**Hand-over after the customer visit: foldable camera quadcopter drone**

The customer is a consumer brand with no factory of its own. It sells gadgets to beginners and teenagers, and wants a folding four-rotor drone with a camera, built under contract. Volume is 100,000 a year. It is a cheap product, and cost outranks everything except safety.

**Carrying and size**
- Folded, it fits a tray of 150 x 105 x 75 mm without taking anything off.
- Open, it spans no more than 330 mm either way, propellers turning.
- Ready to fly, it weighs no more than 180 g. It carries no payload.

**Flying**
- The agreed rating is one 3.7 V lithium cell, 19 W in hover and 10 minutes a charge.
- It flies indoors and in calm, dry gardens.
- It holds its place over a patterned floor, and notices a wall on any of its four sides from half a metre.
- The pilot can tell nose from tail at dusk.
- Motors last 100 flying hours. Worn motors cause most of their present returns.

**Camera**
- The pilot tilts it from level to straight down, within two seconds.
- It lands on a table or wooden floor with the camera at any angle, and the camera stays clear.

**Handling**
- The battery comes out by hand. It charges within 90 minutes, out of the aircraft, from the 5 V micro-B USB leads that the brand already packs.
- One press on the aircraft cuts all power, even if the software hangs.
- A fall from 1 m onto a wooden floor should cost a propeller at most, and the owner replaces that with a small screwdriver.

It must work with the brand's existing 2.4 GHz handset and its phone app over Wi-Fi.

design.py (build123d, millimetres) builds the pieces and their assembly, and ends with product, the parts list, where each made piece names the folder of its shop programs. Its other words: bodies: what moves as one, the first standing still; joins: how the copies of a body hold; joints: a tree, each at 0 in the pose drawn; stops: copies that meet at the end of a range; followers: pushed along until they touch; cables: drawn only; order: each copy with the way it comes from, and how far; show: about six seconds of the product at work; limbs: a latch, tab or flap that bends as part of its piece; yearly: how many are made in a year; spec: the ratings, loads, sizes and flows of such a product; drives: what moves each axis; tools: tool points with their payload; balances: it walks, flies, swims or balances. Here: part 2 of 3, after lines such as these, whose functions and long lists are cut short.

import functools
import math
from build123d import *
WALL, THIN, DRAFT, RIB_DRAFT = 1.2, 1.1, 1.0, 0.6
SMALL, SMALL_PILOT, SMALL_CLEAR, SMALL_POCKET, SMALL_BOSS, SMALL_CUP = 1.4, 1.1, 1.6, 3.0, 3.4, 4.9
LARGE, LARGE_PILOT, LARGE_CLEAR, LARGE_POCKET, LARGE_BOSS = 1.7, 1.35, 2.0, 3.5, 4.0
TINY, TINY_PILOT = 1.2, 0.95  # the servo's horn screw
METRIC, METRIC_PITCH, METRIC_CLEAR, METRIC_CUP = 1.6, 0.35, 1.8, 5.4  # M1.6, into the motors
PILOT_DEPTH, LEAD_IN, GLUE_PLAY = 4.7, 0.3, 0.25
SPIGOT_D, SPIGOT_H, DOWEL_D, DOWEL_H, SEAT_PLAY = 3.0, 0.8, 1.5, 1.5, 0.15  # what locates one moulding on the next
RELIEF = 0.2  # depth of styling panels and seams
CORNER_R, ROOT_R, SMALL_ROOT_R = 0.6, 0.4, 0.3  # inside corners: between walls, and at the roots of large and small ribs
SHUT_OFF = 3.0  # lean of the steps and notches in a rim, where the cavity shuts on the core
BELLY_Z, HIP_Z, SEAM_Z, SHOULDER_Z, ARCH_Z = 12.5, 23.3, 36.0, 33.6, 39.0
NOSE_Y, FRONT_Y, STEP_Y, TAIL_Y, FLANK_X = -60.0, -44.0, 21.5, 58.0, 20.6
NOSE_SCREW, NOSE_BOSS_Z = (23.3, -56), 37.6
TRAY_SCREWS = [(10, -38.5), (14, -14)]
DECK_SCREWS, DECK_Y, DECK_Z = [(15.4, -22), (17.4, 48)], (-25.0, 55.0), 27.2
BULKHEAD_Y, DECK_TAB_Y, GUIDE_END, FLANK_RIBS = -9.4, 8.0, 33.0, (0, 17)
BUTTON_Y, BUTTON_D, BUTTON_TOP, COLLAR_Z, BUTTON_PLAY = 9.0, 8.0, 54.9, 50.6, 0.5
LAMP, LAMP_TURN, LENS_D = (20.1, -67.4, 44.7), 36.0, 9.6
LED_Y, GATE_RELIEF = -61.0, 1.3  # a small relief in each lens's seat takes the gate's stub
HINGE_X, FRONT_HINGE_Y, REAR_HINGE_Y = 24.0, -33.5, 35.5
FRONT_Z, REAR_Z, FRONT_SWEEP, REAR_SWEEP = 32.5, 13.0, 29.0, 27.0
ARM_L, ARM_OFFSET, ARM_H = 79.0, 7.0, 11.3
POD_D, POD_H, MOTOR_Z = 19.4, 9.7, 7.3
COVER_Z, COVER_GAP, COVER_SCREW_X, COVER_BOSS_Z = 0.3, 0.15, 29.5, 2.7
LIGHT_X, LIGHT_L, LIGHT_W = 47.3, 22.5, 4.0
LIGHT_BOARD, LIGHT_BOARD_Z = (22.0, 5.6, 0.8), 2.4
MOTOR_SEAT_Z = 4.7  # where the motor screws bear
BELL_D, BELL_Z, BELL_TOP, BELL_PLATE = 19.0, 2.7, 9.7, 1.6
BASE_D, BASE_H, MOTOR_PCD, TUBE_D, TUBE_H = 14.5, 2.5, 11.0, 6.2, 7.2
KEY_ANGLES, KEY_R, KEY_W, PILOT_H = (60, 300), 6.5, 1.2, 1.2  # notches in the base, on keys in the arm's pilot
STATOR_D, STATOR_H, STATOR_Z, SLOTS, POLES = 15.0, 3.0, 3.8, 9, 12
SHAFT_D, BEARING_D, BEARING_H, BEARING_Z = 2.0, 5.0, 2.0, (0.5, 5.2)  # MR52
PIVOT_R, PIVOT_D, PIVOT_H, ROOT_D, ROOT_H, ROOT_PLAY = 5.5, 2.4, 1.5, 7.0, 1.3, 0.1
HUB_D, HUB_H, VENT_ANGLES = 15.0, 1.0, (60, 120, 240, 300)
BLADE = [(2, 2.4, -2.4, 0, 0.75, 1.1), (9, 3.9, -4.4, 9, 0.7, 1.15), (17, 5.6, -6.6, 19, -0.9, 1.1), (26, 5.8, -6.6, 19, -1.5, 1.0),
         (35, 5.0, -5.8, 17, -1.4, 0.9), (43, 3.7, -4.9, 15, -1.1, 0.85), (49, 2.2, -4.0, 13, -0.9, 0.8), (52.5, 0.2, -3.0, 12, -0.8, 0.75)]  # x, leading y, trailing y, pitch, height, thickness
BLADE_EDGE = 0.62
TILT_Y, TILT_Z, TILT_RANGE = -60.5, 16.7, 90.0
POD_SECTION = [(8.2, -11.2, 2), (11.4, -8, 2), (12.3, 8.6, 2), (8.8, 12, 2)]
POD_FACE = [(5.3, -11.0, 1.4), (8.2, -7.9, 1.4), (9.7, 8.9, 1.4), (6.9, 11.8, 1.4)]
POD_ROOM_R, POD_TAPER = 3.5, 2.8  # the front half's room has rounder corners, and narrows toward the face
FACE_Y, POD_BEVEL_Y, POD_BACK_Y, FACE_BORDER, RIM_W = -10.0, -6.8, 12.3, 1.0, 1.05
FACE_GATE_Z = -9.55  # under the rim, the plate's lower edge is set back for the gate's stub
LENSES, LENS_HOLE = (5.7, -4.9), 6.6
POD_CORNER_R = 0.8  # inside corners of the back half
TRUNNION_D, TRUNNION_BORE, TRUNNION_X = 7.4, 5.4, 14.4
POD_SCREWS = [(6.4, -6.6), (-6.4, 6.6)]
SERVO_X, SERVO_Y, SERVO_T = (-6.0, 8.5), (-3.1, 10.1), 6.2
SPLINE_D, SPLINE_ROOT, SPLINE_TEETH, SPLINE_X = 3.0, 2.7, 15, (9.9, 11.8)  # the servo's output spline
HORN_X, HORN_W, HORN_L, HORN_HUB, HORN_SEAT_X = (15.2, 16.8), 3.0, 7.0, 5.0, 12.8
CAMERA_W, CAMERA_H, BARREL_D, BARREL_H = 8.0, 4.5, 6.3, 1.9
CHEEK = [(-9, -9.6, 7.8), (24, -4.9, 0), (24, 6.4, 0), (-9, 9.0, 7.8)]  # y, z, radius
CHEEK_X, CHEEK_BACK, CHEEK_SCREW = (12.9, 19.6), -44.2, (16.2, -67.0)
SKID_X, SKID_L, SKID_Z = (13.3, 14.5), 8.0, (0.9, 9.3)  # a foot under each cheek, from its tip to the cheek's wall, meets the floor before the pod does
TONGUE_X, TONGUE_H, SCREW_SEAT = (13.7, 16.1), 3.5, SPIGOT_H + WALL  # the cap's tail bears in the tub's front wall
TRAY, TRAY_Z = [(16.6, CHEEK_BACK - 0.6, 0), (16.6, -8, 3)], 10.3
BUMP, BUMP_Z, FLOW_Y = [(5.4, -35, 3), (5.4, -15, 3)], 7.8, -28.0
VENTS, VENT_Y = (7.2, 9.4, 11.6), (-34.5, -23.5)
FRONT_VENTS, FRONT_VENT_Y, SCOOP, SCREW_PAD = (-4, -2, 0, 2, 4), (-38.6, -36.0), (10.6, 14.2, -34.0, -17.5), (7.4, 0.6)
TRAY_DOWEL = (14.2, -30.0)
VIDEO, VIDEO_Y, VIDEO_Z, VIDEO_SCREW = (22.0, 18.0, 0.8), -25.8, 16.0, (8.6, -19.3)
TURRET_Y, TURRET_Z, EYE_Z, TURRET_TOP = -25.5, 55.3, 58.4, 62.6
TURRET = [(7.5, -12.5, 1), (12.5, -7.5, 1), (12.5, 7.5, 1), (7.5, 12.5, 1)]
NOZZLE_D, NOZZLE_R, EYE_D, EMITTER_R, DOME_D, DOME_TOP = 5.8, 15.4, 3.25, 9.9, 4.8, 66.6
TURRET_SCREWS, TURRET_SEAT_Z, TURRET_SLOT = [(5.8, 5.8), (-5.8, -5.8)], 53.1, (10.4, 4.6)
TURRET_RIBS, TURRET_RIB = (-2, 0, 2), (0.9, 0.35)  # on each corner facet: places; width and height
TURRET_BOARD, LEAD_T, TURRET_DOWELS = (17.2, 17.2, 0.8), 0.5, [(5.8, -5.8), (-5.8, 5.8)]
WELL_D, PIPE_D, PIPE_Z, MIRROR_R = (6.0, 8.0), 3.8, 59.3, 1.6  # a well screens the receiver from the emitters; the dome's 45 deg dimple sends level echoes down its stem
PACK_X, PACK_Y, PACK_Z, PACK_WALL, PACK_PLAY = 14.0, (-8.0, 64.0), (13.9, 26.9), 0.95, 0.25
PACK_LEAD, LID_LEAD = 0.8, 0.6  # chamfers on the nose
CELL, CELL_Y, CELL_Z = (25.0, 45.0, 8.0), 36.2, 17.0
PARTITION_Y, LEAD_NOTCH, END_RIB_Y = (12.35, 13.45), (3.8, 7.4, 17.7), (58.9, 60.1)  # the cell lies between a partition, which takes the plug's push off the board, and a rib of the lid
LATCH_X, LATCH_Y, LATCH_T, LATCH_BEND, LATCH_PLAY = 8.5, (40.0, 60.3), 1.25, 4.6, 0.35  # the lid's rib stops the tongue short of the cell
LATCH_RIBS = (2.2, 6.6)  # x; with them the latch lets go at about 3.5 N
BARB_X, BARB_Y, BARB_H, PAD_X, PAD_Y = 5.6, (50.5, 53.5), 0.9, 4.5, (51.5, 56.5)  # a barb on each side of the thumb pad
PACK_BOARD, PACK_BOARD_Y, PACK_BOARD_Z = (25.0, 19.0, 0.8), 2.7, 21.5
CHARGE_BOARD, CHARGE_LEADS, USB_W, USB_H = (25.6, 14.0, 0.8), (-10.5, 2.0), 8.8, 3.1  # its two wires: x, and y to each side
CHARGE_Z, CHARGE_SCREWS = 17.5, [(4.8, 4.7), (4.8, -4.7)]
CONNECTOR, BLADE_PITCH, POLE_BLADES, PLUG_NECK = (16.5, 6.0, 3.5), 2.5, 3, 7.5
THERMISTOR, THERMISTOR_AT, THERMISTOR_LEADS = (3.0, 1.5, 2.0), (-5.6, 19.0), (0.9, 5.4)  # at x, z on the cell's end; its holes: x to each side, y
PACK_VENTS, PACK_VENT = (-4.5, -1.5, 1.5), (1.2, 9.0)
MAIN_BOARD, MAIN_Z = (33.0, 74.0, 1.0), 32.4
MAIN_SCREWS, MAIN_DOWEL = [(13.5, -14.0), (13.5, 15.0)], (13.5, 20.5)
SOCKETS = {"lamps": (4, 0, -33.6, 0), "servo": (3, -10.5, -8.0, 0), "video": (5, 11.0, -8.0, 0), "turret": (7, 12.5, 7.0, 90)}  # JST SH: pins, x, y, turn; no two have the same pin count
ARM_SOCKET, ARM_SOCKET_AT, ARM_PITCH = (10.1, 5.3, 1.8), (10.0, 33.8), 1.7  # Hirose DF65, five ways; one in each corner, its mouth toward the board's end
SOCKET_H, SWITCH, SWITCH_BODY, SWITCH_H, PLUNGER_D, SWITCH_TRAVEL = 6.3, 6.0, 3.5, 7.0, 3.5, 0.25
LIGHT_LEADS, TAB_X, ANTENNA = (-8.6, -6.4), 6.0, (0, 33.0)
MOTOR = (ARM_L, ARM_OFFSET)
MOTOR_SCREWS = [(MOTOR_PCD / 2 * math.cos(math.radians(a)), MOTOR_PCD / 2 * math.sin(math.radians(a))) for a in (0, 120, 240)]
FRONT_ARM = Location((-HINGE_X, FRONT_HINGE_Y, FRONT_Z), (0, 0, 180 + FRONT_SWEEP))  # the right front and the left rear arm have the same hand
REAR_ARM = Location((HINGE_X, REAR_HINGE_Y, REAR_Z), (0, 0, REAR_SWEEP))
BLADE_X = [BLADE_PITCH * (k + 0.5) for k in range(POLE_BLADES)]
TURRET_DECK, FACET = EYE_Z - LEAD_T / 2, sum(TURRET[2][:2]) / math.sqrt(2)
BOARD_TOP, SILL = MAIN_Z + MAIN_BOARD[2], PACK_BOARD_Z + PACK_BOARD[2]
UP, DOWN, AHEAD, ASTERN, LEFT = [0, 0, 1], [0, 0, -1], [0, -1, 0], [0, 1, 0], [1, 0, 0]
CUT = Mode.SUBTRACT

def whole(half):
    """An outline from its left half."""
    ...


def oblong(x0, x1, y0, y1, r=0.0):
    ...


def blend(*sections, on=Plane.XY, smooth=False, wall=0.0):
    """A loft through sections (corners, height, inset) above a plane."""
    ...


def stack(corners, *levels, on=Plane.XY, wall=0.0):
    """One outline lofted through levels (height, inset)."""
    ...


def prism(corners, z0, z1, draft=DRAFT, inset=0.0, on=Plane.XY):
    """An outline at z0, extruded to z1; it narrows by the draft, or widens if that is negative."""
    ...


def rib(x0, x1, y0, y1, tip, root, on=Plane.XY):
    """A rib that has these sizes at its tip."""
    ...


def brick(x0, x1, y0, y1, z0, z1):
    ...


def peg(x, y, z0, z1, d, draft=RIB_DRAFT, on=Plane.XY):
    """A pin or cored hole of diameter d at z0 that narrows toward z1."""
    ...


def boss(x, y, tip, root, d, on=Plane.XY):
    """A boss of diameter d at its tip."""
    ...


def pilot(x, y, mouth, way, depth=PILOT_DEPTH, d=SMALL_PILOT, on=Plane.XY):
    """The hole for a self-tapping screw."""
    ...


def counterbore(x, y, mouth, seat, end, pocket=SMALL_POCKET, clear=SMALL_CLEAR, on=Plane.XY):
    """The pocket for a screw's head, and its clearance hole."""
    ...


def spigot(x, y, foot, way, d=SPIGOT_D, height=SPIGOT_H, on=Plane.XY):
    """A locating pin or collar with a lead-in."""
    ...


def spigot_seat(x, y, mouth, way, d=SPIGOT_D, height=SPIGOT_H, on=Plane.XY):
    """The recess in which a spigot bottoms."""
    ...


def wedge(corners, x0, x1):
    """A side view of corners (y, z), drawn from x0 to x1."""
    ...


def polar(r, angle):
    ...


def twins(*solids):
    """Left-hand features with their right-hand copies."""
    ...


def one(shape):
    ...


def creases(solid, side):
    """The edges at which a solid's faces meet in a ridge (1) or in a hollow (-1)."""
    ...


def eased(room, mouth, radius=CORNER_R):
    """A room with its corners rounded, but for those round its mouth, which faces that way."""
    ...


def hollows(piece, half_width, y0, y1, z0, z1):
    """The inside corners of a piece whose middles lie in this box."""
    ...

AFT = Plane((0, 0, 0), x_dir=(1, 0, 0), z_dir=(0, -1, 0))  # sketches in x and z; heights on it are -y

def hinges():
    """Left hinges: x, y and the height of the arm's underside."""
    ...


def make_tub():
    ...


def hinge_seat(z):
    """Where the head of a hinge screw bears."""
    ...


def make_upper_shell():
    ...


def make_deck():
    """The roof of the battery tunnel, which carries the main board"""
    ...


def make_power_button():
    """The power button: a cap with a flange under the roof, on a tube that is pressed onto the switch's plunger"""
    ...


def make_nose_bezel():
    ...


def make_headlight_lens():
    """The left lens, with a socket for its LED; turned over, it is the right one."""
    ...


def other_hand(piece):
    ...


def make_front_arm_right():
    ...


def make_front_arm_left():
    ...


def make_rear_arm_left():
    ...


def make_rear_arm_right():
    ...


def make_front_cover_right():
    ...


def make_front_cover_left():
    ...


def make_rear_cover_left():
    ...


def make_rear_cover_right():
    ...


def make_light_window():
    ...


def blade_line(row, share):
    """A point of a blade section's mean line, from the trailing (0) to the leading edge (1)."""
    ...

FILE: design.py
@functools.cache
def make_blade_a():
    """The blade of a counter-clockwise rotor, about its pivot."""
    sections = []
    for row in BLADE:
        swell = lambda share: Vector(0, 0, (BLADE_EDGE + (row[5] - BLADE_EDGE) * math.sin(math.pi * share ** 1.4)) / 2)
        shares = (0, 0.25, 0.5, 0.75, 1)
        upper, lower = ([blade_line(row, s) + swell(s) * side for s in shares] for side in (1, -1))
        sections.append(Wire([Edge.make_spline(upper, parameters=list(shares)), Edge.make_line(upper[-1], lower[-1]), Edge.make_spline(lower[::-1], parameters=list(shares)), Edge.make_line(lower[0], upper[0])]))
    with BuildPart() as blade:
        add(Solid.make_loft(sections))
        with BuildSketch(Plane.XY.offset(ROOT_PLAY)):
            Circle(ROOT_D / 2)
            Circle(PIVOT_D / 2 + ROOT_PLAY, mode=CUT)
        extrude(amount=ROOT_H)
    return blade.part


def make_blade_b():
    return other_hand(make_blade_a())


def make_propeller_hub():
    """The disc on which the blades swing; their screws' shoulders pass through it."""
    with BuildPart() as hub:
        with BuildSketch():
            Circle(HUB_D / 2)
            with PolarLocations(PIVOT_R, 2):
                Circle(PIVOT_D / 2 + ROOT_PLAY, mode=CUT)
            with Locations([Rot(0, 0, a) * Pos(PIVOT_R, 0) for a in VENT_ANGLES]):
                Circle(1.2, mode=CUT)
        extrude(amount=HUB_H)
    return hub.part


def make_motor_base():
    """Bought motor: the base with its bearing tube."""
    with BuildPart() as base:
        add([peg(0, 0, 0, BASE_H, BASE_D, 0), peg(0, 0, 0, TUBE_H, TUBE_D, 0)])
        add([peg(0, 0, 0, TUBE_H, BEARING_D - 1, 0), peg(0, 0, 0, BEARING_Z[0] + BEARING_H, BEARING_D, 0), peg(0, 0, BEARING_Z[1], TUBE_H, BEARING_D, 0),
             *(peg(x, y, 0, BASE_H, METRIC, 0) for x, y in MOTOR_SCREWS), *(brick(KEY_R - SEAT_PLAY, BASE_D, -KEY_W / 2 - 0.1, KEY_W / 2 + 0.1, 0, BASE_H).rotate(Axis.Z, a) for a in KEY_ANGLES)], mode=CUT)
    return base.part


def make_motor_stator():
    """Bought motor: nine wound teeth."""
    with BuildPart() as stator:
        with BuildSketch(Plane.XY.offset(STATOR_Z)):
            Circle(STATOR_D / 2)
            Circle(STATOR_D / 2 - 0.6, mode=CUT)
            with PolarLocations(STATOR_D / 2, SLOTS, 180 / SLOTS):
                Rectangle(2, 1, mode=CUT)
            Circle(TUBE_D / 2 + 0.9)
            with PolarLocations(5.4, SLOTS):
                Rectangle(3.6, 1.2)
            Circle(TUBE_D / 2, mode=CUT)
        extrude(amount=STATOR_H)
        with Locations((0, 0, STATOR_Z + STATOR_H / 2)), PolarLocations(5.45, SLOTS):
            Box(2.5, 2.7, STATOR_H + 1.8)  # coils
    return stator.part


def make_motor_bell():
    """Bought motor: the bell with its twelve magnets and its shaft."""
    with BuildPart() as bell:
        with BuildSketch(Plane.XZ):
            r, s, plate = BELL_D / 2, SHAFT_D / 2, BELL_TOP - BELL_PLATE
            Polygon((0, -0.7), (s, -0.7), (s, 0.05), (0.75, 0.05), (0.75, BEARING_Z[0]), (s, BEARING_Z[0]), (s, TUBE_H + 0.05), (s + 0.5, TUBE_H + 0.05), (s + 0.5, plate),
                    (r - 1, plate), (r - 1, BELL_Z), (r, BELL_Z), (r, BELL_TOP - 0.5), (r - 0.5, BELL_TOP), (0, BELL_TOP), align=None)
        revolve(axis=Axis.Z)
        with Locations((0, 0, STATOR_Z + STATOR_H / 2)), PolarLocations(STATOR_D / 2 + 0.65, POLES):
            Box(1, 3.2, STATOR_H + 0.6)
        with Locations((0, 0, BELL_TOP)):
            with PolarLocations(PIVOT_R, 2):
                Cylinder(METRIC / 2, 2 * BELL_PLATE, mode=CUT)
            with Locations([Rot(0, 0, a) * Pos(PIVOT_R, 0) for a in VENT_ANGLES]):
                Cylinder(1.9, 2 * BELL_PLATE, mode=CUT)  # vents
    return bell.part


def ring(inner, outer, height):
    with BuildPart() as bush:
        with BuildSketch():
            Circle(outer / 2)
            Circle(inner / 2, mode=CUT)
        extrude(amount=height)
    return bush.part


def make_bearing_outer():
    return ring(3.6, BEARING_D, BEARING_H)


def make_bearing_inner():
    return ring(SHAFT_D, 3.5, BEARING_H)


def make_shaft_clip():
    """DIN 6799 1.5."""
    with BuildPart() as clip:
        with BuildSketch():
            Circle(2)
            Circle(0.75, mode=CUT)
            with Locations((1.5, 0)):
                Rectangle(3, 1.2, mode=CUT)
        extrude(amount=0.4)
    return clip.part


# ---------------------------------------------------------------- camera

def pod_front(wall=0.0):
    return blend((whole(POD_SECTION), -0.5 * bool(wall), wall), (whole(POD_SECTION), -POD_BEVEL_Y - 0.5 * wall, wall + 0.12), (whole(POD_FACE), -FACE_Y - 1.9 * wall, 1.2 * wall), on=AFT)


def pod_front_room():
    section = lambda taper: whole([(x - taper, z, POD_ROOM_R) for x, z, _ in POD_SECTION])
    return blend((section(0), -0.5, THIN), (section(0), -POD_BEVEL_Y - 0.5 * THIN, THIN + 0.12), (section(POD_TAPER), -FACE_Y - 1.9 * THIN, 1.3 * THIN), on=AFT)


def pod_back(wall=0.0):
    return stack(whole(POD_SECTION), (0.5 * bool(wall), wall), (4 - POD_BACK_Y + 0.4 * wall, wall + 0.15), (wall - POD_BACK_Y, 3.4 + 0.4 * wall), on=AFT, wall=wall)


def trunnions(side):
    """The halves of the two trunnions that lie before (-1) or behind (1) the axis."""
    return twins(one(peg(0, 0, 11.2, TRUNNION_X, TRUNNION_D, 0, Plane.YZ) & brick(0, 20, min(0, 9 * side), max(0, 9 * side), -9, 9)))


def pod_bore():
    """The trunnions are hollow: the left one for the servo's horn, the right one for the leads."""
    return peg(0, 0, -TRUNNION_X - 1, TRUNNION_X + 1, TRUNNION_BORE, 0, Plane.YZ)


def make_pod_front():
    wall_y = FACE_Y + 1.9 * THIN
    with BuildPart() as cup:
        add([pod_front(), *trunnions(-1)])
        add([eased(pod_front_room(), ASTERN), pod_bore(), prism(whole(POD_FACE), -FACE_Y - 1, -FACE_Y + 1, 0, FACE_BORDER - GLUE_PLAY / 2, AFT)], mode=CUT)
        add([*(boss(x, z, 0, -wall_y + 0.3, SMALL_BOSS, AFT) for x, z in POD_SCREWS), *(spigot(x, z, 0, -1, on=AFT) for x, z in POD_SCREWS),
             *twins(rib(CAMERA_W / 2 + 0.2, CAMERA_W / 2 + 1.2, LENSES[0] - 3, LENSES[0] - 0.8, 5, -wall_y + 0.3, AFT)),
             one(rib(-12, 12, -0.6, 0.9, -SERVO_Y[0], -wall_y + 0.3, AFT) & pod_front(THIN / 2))])
        add([*(pilot(x, z, -SPIGOT_H, 1, on=AFT) for x, z in POD_SCREWS), *(peg(0, z, -FACE_Y, -wall_y, LENS_HOLE, 0, AFT) for z in LENSES)], mode=CUT)
    return cup.part


def make_pod_back():
    floor, half = POD_BACK_Y - THIN, SERVO_T / 2 + 0.2
    with BuildPart() as cup:
        add([pod_back(), *trunnions(1)])
        add([eased(pod_back(THIN), AHEAD, POD_CORNER_R), pod_bore()], mode=CUT)
        # the servo's pocket and the screws' cups
        inside = [rib(-3, 3, half, half + WALL, -2, -floor - 0.5, AFT), rib(-3, 3, -half - WALL, -half, -2, -floor - 0.5, AFT), rib(SERVO_X[0] - 1.5, SERVO_X[0] - 0.3, -2, 2, -7, -floor - 0.5, AFT),
                  rib(-WALL / 2, WALL / 2, -half - 0.5, half + 0.5, -SERVO_Y[1] - GLUE_PLAY, -floor - 0.5, AFT), *(boss(x, z, 0, -POD_BACK_Y, SMALL_POCKET + 2 * WALL, AFT) for x, z in POD_SCREWS)]
        add([one(feature & pod_back(THIN / 2)) for feature in inside])
        for x, z in POD_SCREWS:
            add([*counterbore(x, z, -POD_BACK_Y - 1, -SCREW_SEAT, 0.1, on=AFT), spigot_seat(x, z, 0, -1, on=AFT)], mode=CUT)
    return cup.part


def make_camera_face():
    """The glossy plate round the two lenses."""
    with BuildPart() as plate:
        add(prism(whole(POD_FACE), -FACE_Y - 1, -FACE_Y, 0, FACE_BORDER, AFT))
        split(bisect_by=Plane.XY.offset(FACE_GATE_Z), keep=Keep.TOP)
        with BuildSketch(AFT):
            with Locations([(0, z) for z in LENSES]):
                Circle(LENS_HOLE / 2)
        extrude(amount=-FACE_Y, mode=CUT)
    return plate.part


def make_camera_rim():
    """The plated frame that covers the face's edge and divides it in two."""
    with BuildPart() as rim:
        add(prism(whole(POD_FACE), -FACE_Y, -FACE_Y + RIM_W, 0, FACE_BORDER - GLUE_PLAY / 2, AFT))
        bar = sum(LENSES) / 2
        opening = prism(whole(POD_FACE), -FACE_Y - 1, -FACE_Y + 2, 0, FACE_BORDER - GLUE_PLAY / 2 + RIM_W, AFT)
        add(opening.cut(brick(-12, 12, -15, 0, bar - RIM_W / 2, bar + RIM_W / 2)).solids(), mode=CUT)
    return rim.part


def make_dummy_lens():
    """The lower window has a lens and no camera."""
    with BuildPart() as lens:
        with BuildSketch(Plane.XZ):
            r = LENS_HOLE / 2
            with BuildLine():
                Polyline((0, 1.6), (0, -1), (r + 0.7, -1), (r + 0.7, 0), (r - 0.1, 0), (r - 0.1, BARREL_H), (r - 1.1, BARREL_H), (1.4, 1))
                TangentArc((0, 1.6), (1.4, 1), tangent=(1, 0))
            make_face()
        revolve(axis=Axis.Z)
    return lens.part


def make_camera():
    """Bought fixed-focus camera module; it looks along +z."""
    with BuildPart() as camera:
        Box(CAMERA_W, CAMERA_W, CAMERA_H, align=(Align.CENTER, Align.CENTER, Align.MAX))
        Cylinder(BARREL_D / 2, BARREL_H, align=(Align.CENTER, Align.CENTER, Align.MIN))
        with Locations((0, 0, BARREL_H)):
            Cone(1.2, BARREL_D / 2 - 0.6, 0.7, align=(Align.CENTER, Align.CENTER, Align.MAX), mode=CUT)
    return camera.part


def make_servo_case():
    """Bought servo of the 2 g class, its output on the tilt axis."""
    with BuildPart() as case:
        add([brick(*SERVO_X, *SERVO_Y, -SERVO_T / 2, SERVO_T / 2), peg(0, 0, SERVO_X[1], SERVO_X[1] + 1.3, SERVO_T - 0.6, 0, Plane.YZ)])
        add([peg(0, 0, SERVO_X[1] - 2, SERVO_X[1] + 2, SPLINE_D + 0.06, 0, Plane.YZ), peg(0, 0, SERVO_X[1] - 2, SERVO_X[1] - 0.5, 5.1, 0, Plane.YZ)], mode=CUT)
    return case.part


def serration(grow=0.0):
    return prism([(*polar((SPLINE_D if k % 2 else SPLINE_ROOT) / 2 + grow, 180 * k / SPLINE_TEETH), 0) for k in range(2 * SPLINE_TEETH)], *SPLINE_X, 0, on=Plane.YZ)


def make_servo_output():
    """Bought servo: its output gear with the spline."""
    gear = SERVO_X[1] - 1.95
    with BuildPart() as output:
        add([peg(0, 0, gear, gear + 1.4, 5, 0, Plane.YZ), peg(0, 0, gear, SPLINE_X[0], SPLINE_D, 0, Plane.YZ), serration()])
        add(pilot(0, 0, SPLINE_X[1], -1, 3.8, TINY_PILOT, Plane.YZ), mode=CUT)
    return output.part


def make_servo_horn():
    """A long-necked horn, screwed onto the servo's spline: it reaches through the trunnion, and the left cheek holds it still"""
    with BuildPart() as horn:
        with BuildSketch(Plane.YZ.offset(HORN_X[0])):
            Circle(HORN_HUB / 2)
            with Locations((HORN_L / 2, 0)):
                SlotCenterToCenter(HORN_L, HORN_W)
        extrude(amount=HORN_X[1] - HORN_X[0])
        add(peg(0, 0, HORN_X[0], SPLINE_X[0] + 0.1, HORN_HUB, on=Plane.YZ))
        add([serration(0.02), peg(0, 0, SPLINE_X[0] + 0.1, SPLINE_X[0] + 0.6, SPLINE_D + 0.4, 45, Plane.YZ), *counterbore(0, 0, HORN_X[1], HORN_SEAT_X, SPLINE_X[1], 2.6, TINY + 0.2, Plane.YZ)], mode=CUT)
    return horn.part


def cheek(side, wall=0.0):
    """The upper (1) or lower (-1) half of the left cheek; with a wall, its room."""
    round_side = stack(CHEEK, (CHEEK_X[0] - 1, wall), (CHEEK_X[1] - 1, wall), (CHEEK_X[1] + 0.2, wall + 1), on=Plane.YZ.shift_origin((0, TILT_Y, TILT_Z)))
    return one(round_side & prism(oblong(CHEEK_X[0] + wall, CHEEK_X[1] - wall, TILT_Y - 12, CHEEK_BACK - side * wall + 0.2 * (side < 0)), TILT_Z, TILT_Z + side * 12))


def cheek_features(side):
    """The left cheek's screw boss, and the rib on the servo's horn."""
    skin = cheek(side, WALL / 2)
    return [one(boss(*CHEEK_SCREW, TILT_Z, TILT_Z + side * 12, SMALL_CUP if side > 0 else SMALL_BOSS + 1.4) & skin),
            one(rib(CHEEK_X[0], CHEEK_X[1], TILT_Y + HORN_L - 1.5, TILT_Y + HORN_L - 0.3, TILT_Z + side * HORN_W / 2, TILT_Z + side * 12) & skin)]


def trunnion_bore():
    return peg(TILT_Y, TILT_Z, -TRUNNION_X - 0.2, TRUNNION_X + 0.2, TRUNNION_D + 0.25, 0, Plane.YZ)


def tray_dish(wall=0.0):
    return stack(whole(TRAY), (TRAY_Z + wall, 1.2 + 0.5 * wall), (BELLY_Z - 0.9 + 0.5 * wall, 0.02 + 1.1 * wall), (BELLY_Z, 1.1 * wall))


def flow_bump(wall=0.0):
    return stack(whole(BUMP), (BUMP_Z + wall, 0.7 + 0.4 * wall), (BUMP_Z + 0.7 + 0.6 * wall, 0.05 + wall), (TRAY_Z + 0.5 + wall, wall))


def tray_rooms():
    return [one(tray_dish(THIN) & brick(-20, 20, CHEEK_BACK + 0.5, 0, 0, 20)), flow_bump(THIN), *twins(cheek(-1, WALL)), prism(oblong(-40, 40, CHEEK_BACK + 0.08, 20), BELLY_Z, 40, -SHUT_OFF)]


def make_camera_tray():
    """The belly cover, with the lower halves of the cheeks and the blister for the downward camera."""
    floor = TRAY_Z + THIN
    with BuildPart() as tray:
        add([tray_dish(), flow_bump(), *twins(cheek(-1), rib(*SKID_X, TILT_Y - SKID_L / 2, TILT_Y + SKID_L / 2, *SKID_Z)), prism(oblong(-CHEEK_X[0] - 0.6, CHEEK_X[0] + 0.6, CHEEK_BACK - WALL, CHEEK_BACK + 0.2), TILT_Z, TRAY_Z + 0.6),
             *twins(peg(*TRAY_SCREWS[0], TRAY_Z + 0.1, TRAY_Z - SCREW_PAD[1], SCREW_PAD[0], 45))])
        *rooms, step = tray_rooms()
        add([*(eased(room, UP) for room in rooms), step], mode=CUT)
        screw_boss, horn_rib = cheek_features(-1)
        add([*twins(screw_boss, *(one(boss(x, y, BELLY_Z, floor - 0.3, SMALL_CUP) & tray_dish(THIN / 2)) for x, y in TRAY_SCREWS), boss(*VIDEO_SCREW, VIDEO_Z, floor - 0.3, SMALL_BOSS),
                    spigot(*CHEEK_SCREW, TILT_Z, 1), boss(*TRAY_DOWEL, BELLY_Z, floor - 0.3, SMALL_BOSS), spigot(*TRAY_DOWEL, BELLY_Z, 1, DOWEL_D, DOWEL_H)), horn_rib,
             *(rib(-4.6, 4.6, y - 0.5, y + 0.5, floor - 0.1, BUMP_Z + 0.8) for y in (FLOW_Y + CAMERA_W / 2 + 0.7,)),
             *twins(rib(CAMERA_W / 2 - 0.7, CAMERA_W / 2 + 0.9, FLOW_Y - 0.5, FLOW_Y + 0.5, BUMP_Z + BARREL_H, BUMP_Z + 0.8))])
        slot = lambda x, ends: prism(oblong(x - 0.5, x + 0.5, *ends, 0.45), TRAY_Z - 0.5, floor + 0.5, 0)
        add([*(slot(x, FRONT_VENT_Y) for x in FRONT_VENTS), *twins(prism(oblong(*SCOOP, 0.4), TRAY_Z - 0.5, TRAY_Z + RELIEF, 0))], mode=CUT)
        holes = [pilot(*CHEEK_SCREW, TILT_Z + SPIGOT_H, -1, 4.4), pilot(*VIDEO_SCREW, VIDEO_Z, -1), *(slot(x, VENT_Y) for x in VENTS)]
        for x, y in TRAY_SCREWS:
            holes += counterbore(x, y, TRAY_Z - 1, BELLY_Z - 1, BELLY_Z + 0.1)
        add([*twins(*holes), trunnion_bore(), peg(0, FLOW_Y, BUMP_Z - 1, BUMP_Z + 2, LENS_HOLE, 0), peg(0, FLOW_Y + 9, BUMP_Z - 1, BUMP_Z + 2, 3, 0)], mode=CUT)
    return tray.part


def make_cheek_cap():
    """The upper halves of both cheeks, joined behind the pod."""
    with BuildPart() as cap:
        add([*twins(cheek(1)), prism(oblong(-CHEEK_X[0] - 0.6, CHEEK_X[0] + 0.6, CHEEK_BACK - WALL, CHEEK_BACK), TILT_Z, TILT_Z + 6.2)])
        add(twins(eased(cheek(1, WALL), DOWN)), mode=CUT)
        screw_boss, horn_rib = cheek_features(1)
        add([*twins(screw_boss, prism(oblong(*TONGUE_X, CHEEK_BACK - 0.5, FRONT_Y + 1.7), TILT_Z, TILT_Z + TONGUE_H)), horn_rib])
        add([*twins(*counterbore(*CHEEK_SCREW, TILT_Z + 12, TILT_Z + SCREW_SEAT, TILT_Z - 0.1), spigot_seat(*CHEEK_SCREW, TILT_Z, 1)), trunnion_bore()], mode=CUT)
    return cap.part


def make_video_module():
    """Bought Wi-Fi video module with its shield can"""
    with BuildPart() as module:
        with BuildSketch():
            RectangleRounded(*VIDEO[:2], 1)
            with Locations([(side * VIDEO_SCREW[0], VIDEO_SCREW[1] - VIDEO_Y) for side in (1, -1)]):
                Circle(SMALL_CLEAR / 2, mode=CUT)
        extrude(amount=VIDEO[2])
        add([brick(-6, 6, -3, 8, VIDEO[2], VIDEO[2] + 1.8), brick(-9, -1, -8.5, -5, VIDEO[2], VIDEO[2] + 2.4), brick(1, 8, -8.5, -5, VIDEO[2], VIDEO[2] + 2.4)])
    return module.part


# ---------------------------------------------------------------- turret

def nozzles(d, r0, r1):
    return [peg(0, EYE_Z, r0, r1, d, 0, Plane.YZ).rotate(Axis.Z, a) for a in range(0, 360, 90)]


def turret_lower(wall=0.0):
    return stack(whole(TURRET), (TURRET_Z + wall, 0.06 + wall), (EYE_Z, wall))


def turret_upper(wall=0.0):
    return stack(whole(TURRET), (EYE_Z, wall), (EYE_Z + 3 - 0.7 * wall, 0.06 + wall), (TURRET_TOP - wall, 4.5 + 0.2 * wall))


def corners(*solids):
    """Features drawn on +x, set on the turret's four corner facets."""
    return [solid.rotate(Axis.Z, a) for solid in solids for a in range(45, 405, 90)]


def facet_ribs(z):
    w, height = TURRET_RIB
    return corners(*(prism(oblong(FACET - 0.5, FACET + height, y - w / 2, y + w / 2), EYE_Z, z) for y in TURRET_RIBS))


def make_turret_base():
    seat, floor, board_corner = TURRET_DECK - TURRET_BOARD[2], TURRET_Z + THIN, 11.5
    with BuildPart() as base:
        add([turret_lower(), *nozzles(NOZZLE_D, 12, NOZZLE_R), *facet_ribs(TURRET_Z)])
        add([turret_lower(THIN), *nozzles(EYE_D, 11, 16), brick(-20, 20, -20, 20, EYE_Z, 70)], mode=CUT)
        # bosses, dowels into the roof, and tabs that locate the board and the cap
        add([*(boss(x, y, seat, TURRET_Z + 0.5, SMALL_BOSS) for x, y in TURRET_SCREWS), *(spigot(x, y, TURRET_Z, -1, DOWEL_D, DOWEL_H) for x, y in TURRET_DOWELS)])
        add(corners(brick(board_corner, FACET - 0.6, -1, 1, floor - 0.1, EYE_Z), stack(oblong(board_corner, FACET - THIN - 0.1, -1, 1), (EYE_Z, 0), (EYE_Z + 0.6, 0), (EYE_Z + 0.6 + LEAD_IN, LEAD_IN))))
        add([*(peg(x, y, TURRET_Z - 1, EYE_Z, SMALL_CLEAR, 0) for x, y in TURRET_SCREWS),
             prism(oblong(-TURRET_SLOT[0] / 2, TURRET_SLOT[0] / 2, -TURRET_SLOT[1] / 2, TURRET_SLOT[1] / 2, 0.6), TURRET_Z - 1, EYE_Z, 0)], mode=CUT)
    return base.part


def make_turret_cap():
    ceiling = TURRET_TOP - THIN
    with BuildPart() as cap:
        add([turret_upper(), *nozzles(NOZZLE_D, 12, NOZZLE_R), *facet_ribs(EYE_Z + 2.9)])
        add([turret_upper(THIN), *nozzles(EYE_D, 11, 16), brick(-20, 20, -20, 20, 50, EYE_Z)], mode=CUT)
        # the screws' bosses and the receiver's well, which stand on the board
        add([*(one(boss(x, y, TURRET_DECK, TURRET_TOP, SMALL_BOSS) & (turret_upper(THIN / 2) + turret_lower())) for x, y in TURRET_SCREWS), boss(0, 0, TURRET_DECK, ceiling + 0.1, WELL_D[1])])
        add([*(pilot(x, y, TURRET_DECK, 1, 3.5) for x, y in TURRET_SCREWS), peg(0, 0, TURRET_DECK, ceiling, WELL_D[0]), peg(0, 0, ceiling, TURRET_TOP + 1, PIPE_D + GLUE_PLAY, 0)], mode=CUT)
    return cap.part


def make_turret_dome():
    """The infrared light pipe over the receiver."""
    r, stem = DOME_D / 2, PIPE_D / 2
    centre = DOME_TOP - math.sqrt(r ** 2 - MIRROR_R ** 2)
    with BuildPart() as dome:
        with BuildSketch(Plane.XZ):
            with BuildLine():
                Polyline((MIRROR_R, DOME_TOP), (0, DOME_TOP - MIRROR_R), (0, PIPE_Z), (stem - 0.04 - LEAD_IN, PIPE_Z), (stem - 0.04, PIPE_Z + LEAD_IN), (stem, TURRET_TOP), (r, TURRET_TOP), (r, centre))
                RadiusArc((r, centre), (MIRROR_R, DOME_TOP), -r)
            make_face()
        revolve(axis=Axis.Z)
    return dome.part


# ---------------------------------------------------------------- battery module

def pack(wall=0.0):
    """The case, with a chamfered nose and a bevelled chin; with a wall, the room inside."""
    shape, top, floor = [(PACK_X, PACK_Y[0], 1.4), (PACK_X, PACK_Y[1], 4)], PACK_Z[1] - PACK_WALL, PACK_Z[0] + wall
    draft = (top - PACK_Z[0]) * math.tan(math.radians(RIB_DRAFT))
    chin, nose = LATCH_Y[1] + 1.4 - 0.3 * wall, PACK_LEAD + 1
    sides = stack(whole(shape), (floor - 1, draft + wall + 0.01), (top, wall), wall=wall)
    keel = prism([(-20, floor, 0), (chin, floor, wall), (chin + 10, floor + 5, 0), (chin + 10, 40, 0), (-20, 40, 0)], -20, 20, 0, on=Plane.YZ)
    return one((sides & keel) - wedge([(PACK_Y[0] - 1, PACK_Z[0] - 1), (PACK_Y[0] + nose, PACK_Z[0] - 1), (PACK_Y[0] - 1, PACK_Z[0] + nose)], -20, 20))


def pack_ports():
    """Notches for the power socket and the USB micro-B charging socket."""
    return [prism(oblong(-CONNECTOR[0] / 2 - 0.2, CONNECTOR[0] / 2 + 0.2, PACK_Y[0] - 1, PACK_Y[0] + 2), SILL, PACK_Z[1], -SHUT_OFF),
            prism(oblong(PACK_X - 2, PACK_X + 1, PACK_BOARD_Y - USB_W / 2, PACK_BOARD_Y + USB_W / 2), CHARGE_Z + CHARGE_BOARD[2] - 0.4, PACK_Z[1], -SHUT_OFF)]


def pack_vents(z0, z1):
    """Slots under and over the charger."""
    w, length = PACK_VENT
    return [prism(oblong(x - w / 2, x + w / 2, PACK_BOARD_Y - length / 2, PACK_BOARD_Y + length / 2, 0.5), z0, z1, 0) for x in PACK_VENTS]


def make_battery_case():
    z, floor, rim = PACK_Z[0], PACK_Z[0] + PACK_WALL, PACK_Z[1] - PACK_WALL
    ledge = CHARGE_BOARD[1] / 2 + 0.25
    with BuildPart() as case:
        add(pack())
        add([eased(pack(PACK_WALL), UP, PACK_WALL / 2), *pack_ports()], mode=CUT)
        add(one(rib(-PACK_X, PACK_X, *PARTITION_Y, rim, floor - 0.3) & pack(PACK_WALL / 2)))
        fillet(creases(case.part, -1), ROOT_R)
        # rests for the cell; the grid of ribs between them keeps the floor from turning at the latch's root
        add([rib(-10.5, 10.5, LATCH_Y[0] - 1.35, LATCH_Y[0] - 0.35, CELL_Z, floor - 0.3),
             *twins(rib(10, 11, CELL_Y - 20, CELL_Y + 20, CELL_Z, floor - 0.3), *(rib(x - 0.5, x + 0.5, PARTITION_Y[0] + 0.5, LATCH_Y[0] - 0.8, CELL_Z, floor - 0.3) for x in LATCH_RIBS))])
        fillet(hollows(case.part, PACK_X, PARTITION_Y[1], PACK_Y[1], floor - 0.1, floor + 0.1), SMALL_ROOT_R)
        add(twins(prism(oblong(*LEAD_NOTCH[:2], PARTITION_Y[0] - 1, PARTITION_Y[1] + 1), LEAD_NOTCH[2], rim + 1, -RIB_DRAFT)), mode=CUT)
        # ledges for the battery board, and the charge board's rest and bosses
        add(twins(rib(10, 11, PACK_Y[0] + 0.7, PACK_BOARD_Y - ledge, PACK_BOARD_Z, floor - 0.3), rib(10, 11, PACK_BOARD_Y + ledge, PARTITION_Y[0] + 0.5, PACK_BOARD_Z, floor - 0.3)))
        add([rib(-8.5, -7.5, PACK_BOARD_Y - 5, PACK_BOARD_Y + 5, CHARGE_Z, floor - 0.3), *(boss(x, PACK_BOARD_Y + y, CHARGE_Z, floor - 0.3, SMALL_BOSS) for x, y in CHARGE_SCREWS)])
        add(brick(-LATCH_X, LATCH_X, LATCH_Y[0] - 3, LATCH_Y[1], z, z + LATCH_T))
        with BuildSketch(Plane.XY.offset(z)):  # the latch is a tongue cut from the floor
            with Locations((0, LATCH_Y[0])):
                Rectangle(2 * LATCH_X + 2, LATCH_Y[1] - LATCH_Y[0] + 1, align=(Align.CENTER, Align.MIN))
                Rectangle(2 * LATCH_X, LATCH_Y[1] - LATCH_Y[0], align=(Align.CENTER, Align.MIN), mode=CUT)
        extrude(amount=LATCH_T, mode=CUT)
        with BuildSketch(Plane.YZ.offset(BARB_X), Plane.YZ.offset(-LATCH_X)):
            Polygon((BARB_Y[0], z), (BARB_Y[1] - 0.6, z - BARB_H), (BARB_Y[1], z - BARB_H), (BARB_Y[1], z), align=None)
        extrude(amount=LATCH_X - BARB_X)
        with BuildSketch(Plane.YZ):
            Polygon((PAD_Y[0], z), (PAD_Y[0], BELLY_Z), (PAD_Y[1] - 0.5, BELLY_Z), (PAD_Y[1], z), align=None)
        extrude(amount=PAD_X, both=True)
        with Locations((0, sum(PAD_Y) / 2 - 0.25, BELLY_Z)), GridLocations(0, 1.4, 1, 3):
            Box(2 * PAD_X - 2, 0.6, 2 * RELIEF, mode=CUT)  # grip
        add([*pack_vents(z, floor), *(pilot(x, PACK_BOARD_Y + y, CHARGE_Z, -1) for x, y in CHARGE_SCREWS)], mode=CUT)
    return case.part

def make_battery_lid():
    under, shape = PACK_Z[1] - PACK_WALL, whole([(PACK_X, PACK_Y[0], 1.4), (PACK_X, PACK_Y[1], 4)])
    with BuildPart() as lid:
        add(prism(shape, under, PACK_Z[1]))
        add(prism(shape, under, under - 0.9, 0, PACK_WALL + 0.1))  # locating lip
        add([prism(shape, under, under - 1, 0, 2 * PACK_WALL + 0.1), brick(-20, 20, PACK_Y[0], PARTITION_Y[1] + 0.3, under - 1, under),
             wedge([(PACK_Y[0] - 1, PACK_Z[1] - LID_LEAD - 1), (PACK_Y[0] + LID_LEAD + 1, PACK_Z[1] + 1), (PACK_Y[0] - 1, PACK_Z[1] + 1)], -20, 20)], mode=CUT)
        add(rib(-6, 6, *END_RIB_Y, PACK_Z[0] + LATCH_T + (END_RIB_Y[1] - LATCH_Y[0]) * math.tan(math.radians(LATCH_BEND)), under))
        tongue = lambda half: oblong(PACK_X - 1.15, PACK_X - 0.1, PACK_BOARD_Y - half, PACK_BOARD_Y + half)
        add(blend((tongue(USB_W / 2 + 0.3), under, 0), (tongue(USB_W / 2 + 0.1), CHARGE_Z + CHARGE_BOARD[2] + USB_H, 0.05)))  # closes the notch over the USB socket
        add(twins(*(boss(10.5, PACK_BOARD_Y + y, SILL, under, 1.6) for y in (-8.3, 8.3))))  # pegs that hold the board on its ledges
        add(pack_vents(under, PACK_Z[1]), mode=CUT)
    return lid.part


def make_cell():
    with BuildPart() as cell:
        Box(*CELL, align=(Align.CENTER, Align.CENTER, Align.MIN))
        fillet(cell.edges().filter_by(Axis.Y), 1.5)
    return cell.part


def make_thermistor():
    with BuildPart() as bead:
        Box(*THERMISTOR, align=(Align.CENTER, Align.MAX, Align.CENTER))
        fillet(bead.edges().filter_by(Axis.Y), 0.8)
    return bead.part


def contact_blades(y0, y1, play=0.0):
    return twins(*(brick(x - 0.3 - play, x + 0.3 + play, y0, y1, 0.75 - play, CONNECTOR[2] - 0.75 + play) for x in BLADE_X))


def make_battery_socket():
    """Bought blade connector, the pack's half; its mouth is on y = 0."""
    with BuildPart() as socket:
        add(brick(-CONNECTOR[0] / 2, CONNECTOR[0] / 2, 0, CONNECTOR[1], 0, CONNECTOR[2]))
        add(contact_blades(0, 5, 0.02), mode=CUT)
    return socket.part


def make_battery_plug():
    """Bought blade connector, the aircraft's half: it hangs under the main board, and is grooved to drop into the bulkhead."""
    wall, groove, half, top = BULKHEAD_Y - PACK_Y[0], 1.4, CONNECTOR[0] / 2 + 0.5, DECK_Z - SILL - PACK_PLAY
    with BuildPart() as plug:
        add([brick(-half, half, wall, 0, -1.2, top), brick(-PLUG_NECK, PLUG_NECK, wall - groove, wall, 0, top), brick(-half, half, -7, wall - groove, -1.2, MAIN_Z - SILL), *contact_blades(0, 4.5)])
    return plug.part


# ---------------------------------------------------------------- boards and small bought parts

def board(size, radius, holes=()):
    with BuildPart() as laminate:
        with BuildSketch():
            RectangleRounded(*size[:2], radius)
            for place in holes:
                with Locations(place):
                    Circle(LARGE / 2, mode=CUT)
        extrude(amount=size[2])
    return laminate.part


def make_main_board():
    return board(MAIN_BOARD, 2, both(*MAIN_SCREWS, MAIN_DOWEL))


def make_turret_board():
    return board(TURRET_BOARD, 2, TURRET_SCREWS)


def make_battery_board():
    return board(PACK_BOARD, 1)


def make_charge_board():
    return board(CHARGE_BOARD, 1, CHARGE_SCREWS)


def make_green_light_board():
    return board(LIGHT_BOARD, 1)


def make_red_light_board():
    return board(LIGHT_BOARD, 1)


def socket(pins):
    """JST SH top-entry socket with its keyed plug in it."""
    with BuildPart() as pair:
        Box(pins + 2, 2.9, 4.25, align=(Align.CENTER, Align.CENTER, Align.MIN))
        Box(pins + 1, 2.2, SOCKET_H, align=(Align.CENTER, Align.CENTER, Align.MIN))
    return pair.part


def make_arm_socket():
    """Hirose DF65 socket with its keyed plug, which is pressed in from above; the wires leave level, toward +y."""
    with BuildPart() as pair:
        Box(*ARM_SOCKET, align=(Align.CENTER, Align.CENTER, Align.MIN))
        with Locations((0, ARM_SOCKET[1] / 2, ARM_SOCKET[2])), GridLocations(ARM_PITCH, 0, 5, 1):
            Box(0.9, 4, 0.4, mode=CUT)
    return pair.part


def make_switch():
    with BuildPart() as switch:
        Box(SWITCH, SWITCH, SWITCH_BODY, align=(Align.CENTER, Align.CENTER, Align.MIN))
        add([peg(0, 0, 2.4 - SWITCH_TRAVEL, 3, 4.56, 0), peg(0, 0, 3, SWITCH_BODY, PLUNGER_D + 0.06, 0)], mode=CUT)
    return switch.part


def make_switch_plunger():
    with BuildPart() as plunger:
        add([peg(0, 0, 2.4, 3, 4.5, 0), peg(0, 0, 3, SWITCH_H, PLUNGER_D, 0)])
    return plunger.part


def make_led():
    """LED 3."""
    with BuildPart() as led:
        add([brick(-1.5, 1.5, -LEAD_T / 2, LEAD_T / 2, -4, 0), peg(0, 0, 0, 1, 3.8, 0), peg(0, 0, 1, 3.66, 3, 0)])
        with Locations((0, 0, 3.66)):
            Sphere(1.5, arc_size1=0, align=(Align.CENTER, Align.CENTER, Align.MIN))
    return led.part


def screw(shank, head_d, head_h):
    """A cross-recessed pan head on a shank of corners (radius, z)."""
    with BuildPart() as fastener:
        with BuildSketch(Plane.XZ):
            Polygon((0, shank[0][1]), *shank, (head_d / 2, 0), (head_d / 2, 0.55 * head_h), (0.34 * head_d, head_h), (0, head_h), align=None)
        revolve(axis=Axis.Z)
        with Locations((0, 0, head_h)):
            Box(0.5 * head_d, 0.12 * head_d, head_h, mode=CUT)
            Box(0.12 * head_d, 0.5 * head_d, head_h, mode=CUT)
    return fastener.part


def tapping_screw(d, length):
    return screw([(0.15, -length), (d / 2, 0.8 * d - length), (d / 2, 0)], round(1.9 * d, 1), round(0.83 * d, 2))


def make_motor_screw():
    return screw([(0.6, -5), (METRIC / 2, -4.8), (METRIC / 2, 0)], 3.2, 1.3)


def make_blade_screw():
    """Bought propeller screw: its shoulder seats on the bell, so that the blade swings."""
    seat = -PIVOT_H - HUB_H
    return screw([(METRIC / 2, seat - BELL_PLATE), (METRIC / 2, seat), (PIVOT_D / 2, seat), (PIVOT_D / 2, 0)], 4.6, 0.7)


# ---------------------------------------------------------------- places

ARMS = {"front left": (Location((HINGE_X, FRONT_HINGE_Y, FRONT_Z), (0, 0, -FRONT_SWEEP)), -1), "front right": (FRONT_ARM, 1),
        "rear left": (REAR_ARM, 1), "rear right": (Location((-HINGE_X, REAR_HINGE_Y, REAR_Z), (0, 0, 180 - REAR_SWEEP)), -1)}  # place, hand
POD = Pos(0, TILT_Y, TILT_Z)
TURRET_AT = Pos(0, TURRET_Y, 0)
HEAD_DOWN, HEAD_AFT, FORWARD = Rot(180, 0, 0), Rot(-90, 0, 0), Rot(90, 0, 0)


def on_arm(name, x, y, z):
    place, hand = ARMS[name]
    return place * Pos(x, hand * y, z)


def on_motor(name, x=0.0, y=0.0, z=0.0):
    return on_arm(name, *MOTOR, MOTOR_Z) * Pos(x, y, z)


def on_pivot(name, turn, z=0.0):
    return on_motor(name) * Rot(0, 0, turn) * Pos(PIVOT_R, 0, BELL_TOP + HUB_H + z)


def on_board(name):
    _, x, y, turn = SOCKETS[name]
    return Location((x, y, BOARD_TOP), turn)


def both(*places):
    return [(side * x, y) for x, y in places for side in (1, -1)]


def xyz(place):
    return [round(v, 3) for v in place.position]


def lead(d, colour, *stops):
    """A wire through stops (body, point); it runs from each point's neighbour to the next one."""
    points = [Vector(p.position if isinstance(p, Location) else p) for _, p in stops]
    steps = [(b - a).normalized() for a, b in zip(points, points[1:])]
    ways = [steps[0], *((a + b).normalized() for a, b in zip(steps, steps[1:])), steps[-1]]
    return {"d": d, "finish": f"{colour} plastic", "through": [[body, [round(v, 2) for v in p], [round(v, 3) for v in way]] for (body, _), p, way in zip(stops, points, ways)]}


def ribbon(colours, *stops):
    """The cores of a plug's lead, side by side; stops are (body, point, step from one core to the next)."""
    shift = lambda k: k - (len(colours) - 1) / 2
    return [lead(0.5, colour, *((body, Vector(point) + Vector(step) * shift(k)) for body, point, step in stops)) for k, colour in enumerate(colours)]


def arm_wires(name):
    """Three phases and two light wires: along the channel, round the hinge's sleeve, and in a loop to the arm's plug."""
    body, side, end, wires = f"{name} arm", 1 if "left" in name else -1, -1 if "front" in name else 1, []
    along = lambda *points: [(body, on_arm(name, *p)) for p in points]
    round_post = lambda z: [(*polar(r, a), z) for r, a in ((4.05, 0), (3.98, -30), (3.98, -60), (4.0, -90), (4.7, -111), (5.9, -116))]

    def to_plug(way, z):
        x, mouth, level = ARM_SOCKET_AT[0] + (way - 2) * ARM_PITCH, ARM_SOCKET_AT[1] + ARM_SOCKET[1] / 2, BOARD_TOP + ARM_SOCKET[2] / 2
        arch = [(23.2, 24.9, FRONT_Z + z + 0.2), (19.6, 23.2, FRONT_Z + z + 1), (x / 2 + 9, 23.5 + way, FRONT_Z + z / 2 + 7), (x + 0.5, 32.5, 42.6)]
        bight = [(22.5, 28.4, REAR_Z + z), (19.4, 26.8, REAR_Z + z + 0.3), (17.4, 21.5 + 1.3 * way, REAR_Z + z / 2 + 8), (17.9, 21.5 + 1.3 * way, BOARD_TOP), (16, 23.5 + 1.5 * way, 39), (x + 1, 33.5, 41.8)]
        loop = arch if end < 0 else bight  # slack for the whole fold
        return [("frame", (side * u, end * v, w)) for u, v, w in (*loop, (x, mouth + 1.6, level + 6.6), (x, mouth + 4.3, level + 3.4), (x, mouth + 2.6, level + 0.5), (x, mouth, level))]

    for k, colour in enumerate(("red", "yellow", "black")):
        across, z = ARM_OFFSET + 1.15 * (k - 1), 5.68 + 1.08 * k
        wires.append(lead(1.1, colour, *along((ARM_L - BASE_D / 2, across, MOTOR_Z + 0.6), (66, across, MOTOR_Z + 0.6), (57, 4.8, z), (48, 4.5, z), (30, 4.4, z), (24, 4.9, z), (18, 5.5, z), (12, 4.0, z), (6.2, 2.2, z),
                                              *round_post(z)), *to_plug(k + 1, z)))
    for k, (x, colour) in enumerate(zip(LIGHT_LEADS, ("red", "black"))):
        x, z, low = LIGHT_X + x, 5.5 + 0.65 * k, 4.05 + 0.62 * k
        wires.append(lead(0.6, colour, *along((x, ARM_OFFSET, LIGHT_BOARD_Z + LIGHT_BOARD[2]), (x - 1.6, 7.8, z - 0.3), (33, 9.4, z), (26, 9.5, z), (15, 7.8, z), (8, 4.9, z), (4.8, 3.7, z), (3.8, 2.7, z - 0.1), (3.9, 1.2, low + 0.3),
                                              *round_post(low)), *to_plug(4 * k, low)))
    return wires


def wiring():
    fixed = lambda *points: [("frame", p) for p in points]
    in_pod = lambda *points: [("pod", POD * Pos(p)) for p in points]
    plug = lambda name, x=0.0: (SOCKETS[name][1] + x, SOCKETS[name][2], BOARD_TOP + SOCKET_H)
    cheek_way = lambda x, z: fixed((-16, TILT_Y + 4.2, TILT_Z + z), (x, CHEEK_BACK - 3, TILT_Z - 1.3), (x, FRONT_Y + 3, TILT_Z - 1.3))
    riser = lambda side: fixed((side * 18.2, -16.5, 26.5), (side * 18, -12, BOARD_TOP), (side * 17, -9.5, 41.5))  # up the board's edge
    spread = lambda step, stops: [(body, p.position if isinstance(p, Location) else p, step) for body, p in stops]
    upright, abreast, edgewise, pins = (0, 0, 0.52), (0.55, 0, 0), (0, -0.55, 0), (1, 0, 0)
    wires = [wire for name in ARMS for wire in arm_wires(name)]
    for side, colour in ((1, "red"), (-1, "black")):
        wires.append(lead(1.6, colour, *(("battery", (side * TAB_X, y, SILL + 0.8)) for y in (CELL_Y - CELL[1] / 2, PACK_BOARD_Y + 7))))
        wires.append(lead(0.8, colour, *(("battery", (CHARGE_LEADS[0], PACK_BOARD_Y + side * CHARGE_LEADS[1], z)) for z in (CHARGE_Z + CHARGE_BOARD[2], PACK_BOARD_Z))))
        x, z = THERMISTOR_AT[0] + side * THERMISTOR_LEADS[0], THERMISTOR_AT[1]
        wires.append(lead(0.4, "black", *(("battery", p) for p in ((x, CELL_Y - CELL[1] / 2 - THERMISTOR[1], z), (x, 9.6, z + 0.5), (x, PACK_BOARD_Y + THERMISTOR_LEADS[1], CHARGE_Z + CHARGE_BOARD[2])))))
        for k, colour in enumerate(("red", "black")):
            z = LAMP[2] + 1.2 - 2.4 * k
            wires.append(lead(0.5, colour, *fixed((side * LAMP[0], LED_Y + 4, z), (side * 18.5, -52, z), (side * 10, -44, z + 0.5), (side * (3 - k), -36.5, z + 0.3), plug("lamps", side * (1.5 - k)))))
    service_loop = [(0, TURRET_Y - 1.5, 47.5), (0, -31, 45.5), (0, -31.5, 42), (0, -27, 39.8), (0, -8, 38.5), (0, -2.5, 41.5), (0, -5.5, 45), (0, -14, 45.6), (0, -17, 48.4), (0.5, -13.5, 51), (3.5, -4, 50.4)]
    return [*wires,
            *ribbon(("orange", "red", "brown"), *spread(upright, [*in_pod((SERVO_X[0], 0, -0.7), (-12.6, 0.2, -0.7)), *cheek_way(-15.9, -0.7), *fixed((-17.2, -34, 16.8), (-18.2, -25, 19.5))]),
                    *spread(edgewise, riser(-1)), *spread((0.5, -0.4, 0), fixed((-13, -8.2, 44))), *spread(pins, fixed(plug("servo")))),
            lead(1.0, "black", *in_pod((0, FACE_Y + 1.9 * THIN + CAMERA_H, LENSES[0]), (-2.6, -1.2, 4.8), (-6, -1, 3.9), (-9.3, 0, 1.6), (-12.6, 0.2, 0.9)), *cheek_way(-14.8, 0.9), *fixed((-13.4, -35, 17), (-9, VIDEO_Y - 6.7, VIDEO_Z + 2))),
            lead(1.0, "black", *fixed((0, FLOW_Y, BUMP_Z + BARREL_H + CAMERA_H), (0, FLOW_Y, VIDEO_Z))),
            *ribbon(("white", "yellow", "black", "red"), *spread(abreast, fixed((4.5, VIDEO_Y - 8.5, VIDEO_Z + 2), (5, -38, 20.5))), *spread((0, 0, -0.55), fixed((10.5, -36, 23), (16, -29.5, 23), (18.2, -22.5, 23))),
                    *spread((0, 0.55, 0), riser(1)), *spread((0.5, 0.4, 0), fixed((13, -8.2, 44.5))), *spread(pins, fixed(plug("video", -0.5)))),
            *ribbon((*["white"] * 4, "yellow", "black", "red"), *spread(pins, fixed((0, TURRET_Y, TURRET_DECK - TURRET_BOARD[2] - SOCKET_H))), *spread(abreast, fixed(*service_loop)),  # 95 long: it is plugged in with the roof held clear
                    *spread((0.4, -0.4, 0), fixed((8.5, 3.5, 48))), *spread((0, -1, 0), fixed((12, 6.8, 44), plug("turret")))),
            lead(0.8, "white", *fixed((VIDEO[0] / 2, VIDEO_Y - 3, VIDEO_Z + 0.5), (16, -28, 17), (18.3, -21, 18.5), (17.2, -12, 19), (16.5, -4, 19), (16.5, 4, 19))),  # Wi-Fi aerial
            lead(0.8, "white", *fixed((*ANTENNA, BOARD_TOP), (0, ANTENNA[1] + 2, BOARD_TOP + 5), (0, 42, BOARD_TOP + 8), (0, 50, BOARD_TOP + 7), (0, 54.8, BOARD_TOP + 4)))]  # radio aerial


if __name__ == "__main__":
    motor_base, stator, bell, outer_ring, inner_ring, clip = make_motor_base(), make_motor_stator(), make_motor_bell(), make_bearing_outer(), make_bearing_inner(), make_shaft_clip()
    window, green, red, lens, led, camera = make_light_window(), make_green_light_board(), make_red_light_board(), make_headlight_lens(), make_led(), make_camera()
    hub, blade_a, blade_b, blade_screw, motor_screw = make_propeller_hub(), make_blade_a(), make_blade_b(), make_blade_screw(), make_motor_screw()
    short_screw, small_screw, turret_screw, hinge_screw = tapping_screw(SMALL, 4), tapping_screw(SMALL, 5), tapping_screw(SMALL, 8), tapping_screw(LARGE, 12)
    arm_socket, light_board_at = make_arm_socket(), lambda name: on_arm(name, LIGHT_X, ARM_OFFSET, LIGHT_BOARD_Z + LIGHT_BOARD[2]) * HEAD_DOWN
    assembly = Compound(children=[
        Location() * make_tub(),  # Tub-1
        Location() * make_upper_shell(),  # Upper shell-1
        Location() * make_nose_bezel(),  # Nose bezel-1
        Location() * make_deck(),  # Deck-1
        Pos(0, BUTTON_Y, 0) * make_power_button(),  # Power button-1
        *[Pos(0, 0, LAMP[2]) * Rot(0, turn, 0) * Pos(0, 0, -LAMP[2]) * lens for turn in (0, 180)],  # Headlight lens
        *[Pos(x, LED_Y, LAMP[2]) * FORWARD * Rot(0, 0, 90) * led for x in (LAMP[0], -LAMP[0])],  # Headlight LED
        Pos(0, 0, MAIN_Z) * make_main_board(),  # Main board-1
        Pos(0, BUTTON_Y, BOARD_TOP) * make_switch(),  # Power switch-1
        Pos(0, BUTTON_Y, BOARD_TOP) * make_switch_plunger(),  # Switch plunger-1
        on_board("servo") * socket(3),  # Socket 3-1
        on_board("lamps") * socket(4),  # Socket 4-1
        on_board("video") * socket(5),  # Socket 5-1
        *[place * socket(7) for place in (on_board("turret"), TURRET_AT * Pos(0, 0, TURRET_DECK - TURRET_BOARD[2]) * HEAD_DOWN)],  # Socket 7
        *[Rot(0, 0, turn) * Pos(x, y, BOARD_TOP) * arm_socket for turn in (180, 0) for x, y in both(ARM_SOCKET_AT)],  # Arm socket
        ARMS["front left"][0] * make_front_arm_left(),  # Front arm left-1
        ARMS["front right"][0] * make_front_arm_right(),  # Front arm right-1
        ARMS["rear left"][0] * make_rear_arm_left(),  # Rear arm left-1
        ARMS["rear right"][0] * make_rear_arm_right(),  # Rear arm right-1
        ARMS["front left"][0] * make_front_cover_left(),  # Front cover left-1
        ARMS["front right"][0] * make_front_cover_right(),  # Front cover right-1
        ARMS["rear left"][0] * make_rear_cover_left(),  # Rear cover left-1
        ARMS["rear right"][0] * make_rear_cover_right(),  # Rear cover right-1
        *[on_arm(name, LIGHT_X, ARM_OFFSET, 0) * window for name in ("front left", "front right")],  # Green window
        *[on_arm(name, LIGHT_X, ARM_OFFSET, 0) * window for name in ("rear left", "rear right")],  # Red window
        *[light_board_at(name) * green for name in ("front left", "front right")],  # Green light board
        *[light_board_at(name) * red for name in ("rear left", "rear right")],  # Red light board
        *[on_motor(name) * motor_base for name in ARMS],  # Motor base
        *[on_motor(name) * stator for name in ARMS],  # Motor stator
        *[on_motor(name) * bell for name in ARMS],  # Motor bell
        *[on_motor(name, z=z) * outer_ring for name in ARMS for z in BEARING_Z],  # Bearing outer ring
        *[on_motor(name, z=z) * inner_ring for name in ARMS for z in BEARING_Z],  # Bearing inner ring
        *[on_motor(name, z=0.07) * clip for name in ARMS],  # Shaft clip
        *[on_motor(name, x, y, MOTOR_SEAT_Z - MOTOR_Z) * HEAD_DOWN * motor_screw for name in ARMS for x, y in MOTOR_SCREWS],  # Motor screw
        *[on_motor(name, z=BELL_TOP) * hub for name in ARMS],  # Propeller hub
        *[on_pivot(name, turn) * blade_a for name in ("front right", "rear left") for turn in (0, 180)],  # Blade A
        *[on_pivot(name, turn) * blade_b for name in ("front left", "rear right") for turn in (0, 180)],  # Blade B
        *[on_pivot(name, turn, PIVOT_H) * blade_screw for name in ARMS for turn in (0, 180)],  # Blade screw
        *[on_arm(name, COVER_SCREW_X, ARM_OFFSET, COVER_BOSS_Z - THIN) * HEAD_DOWN * small_screw for name in ARMS],  # Cover screw
        *[Pos(side * x, y, hinge_seat(z)) * HEAD_DOWN * hinge_screw for x, y, z in hinges() for side in (1, -1)],  # Hinge screw
        *[Pos(x, y, NOSE_BOSS_Z - 1.2) * HEAD_DOWN * small_screw for x, y in both(NOSE_SCREW)],  # Nose screw
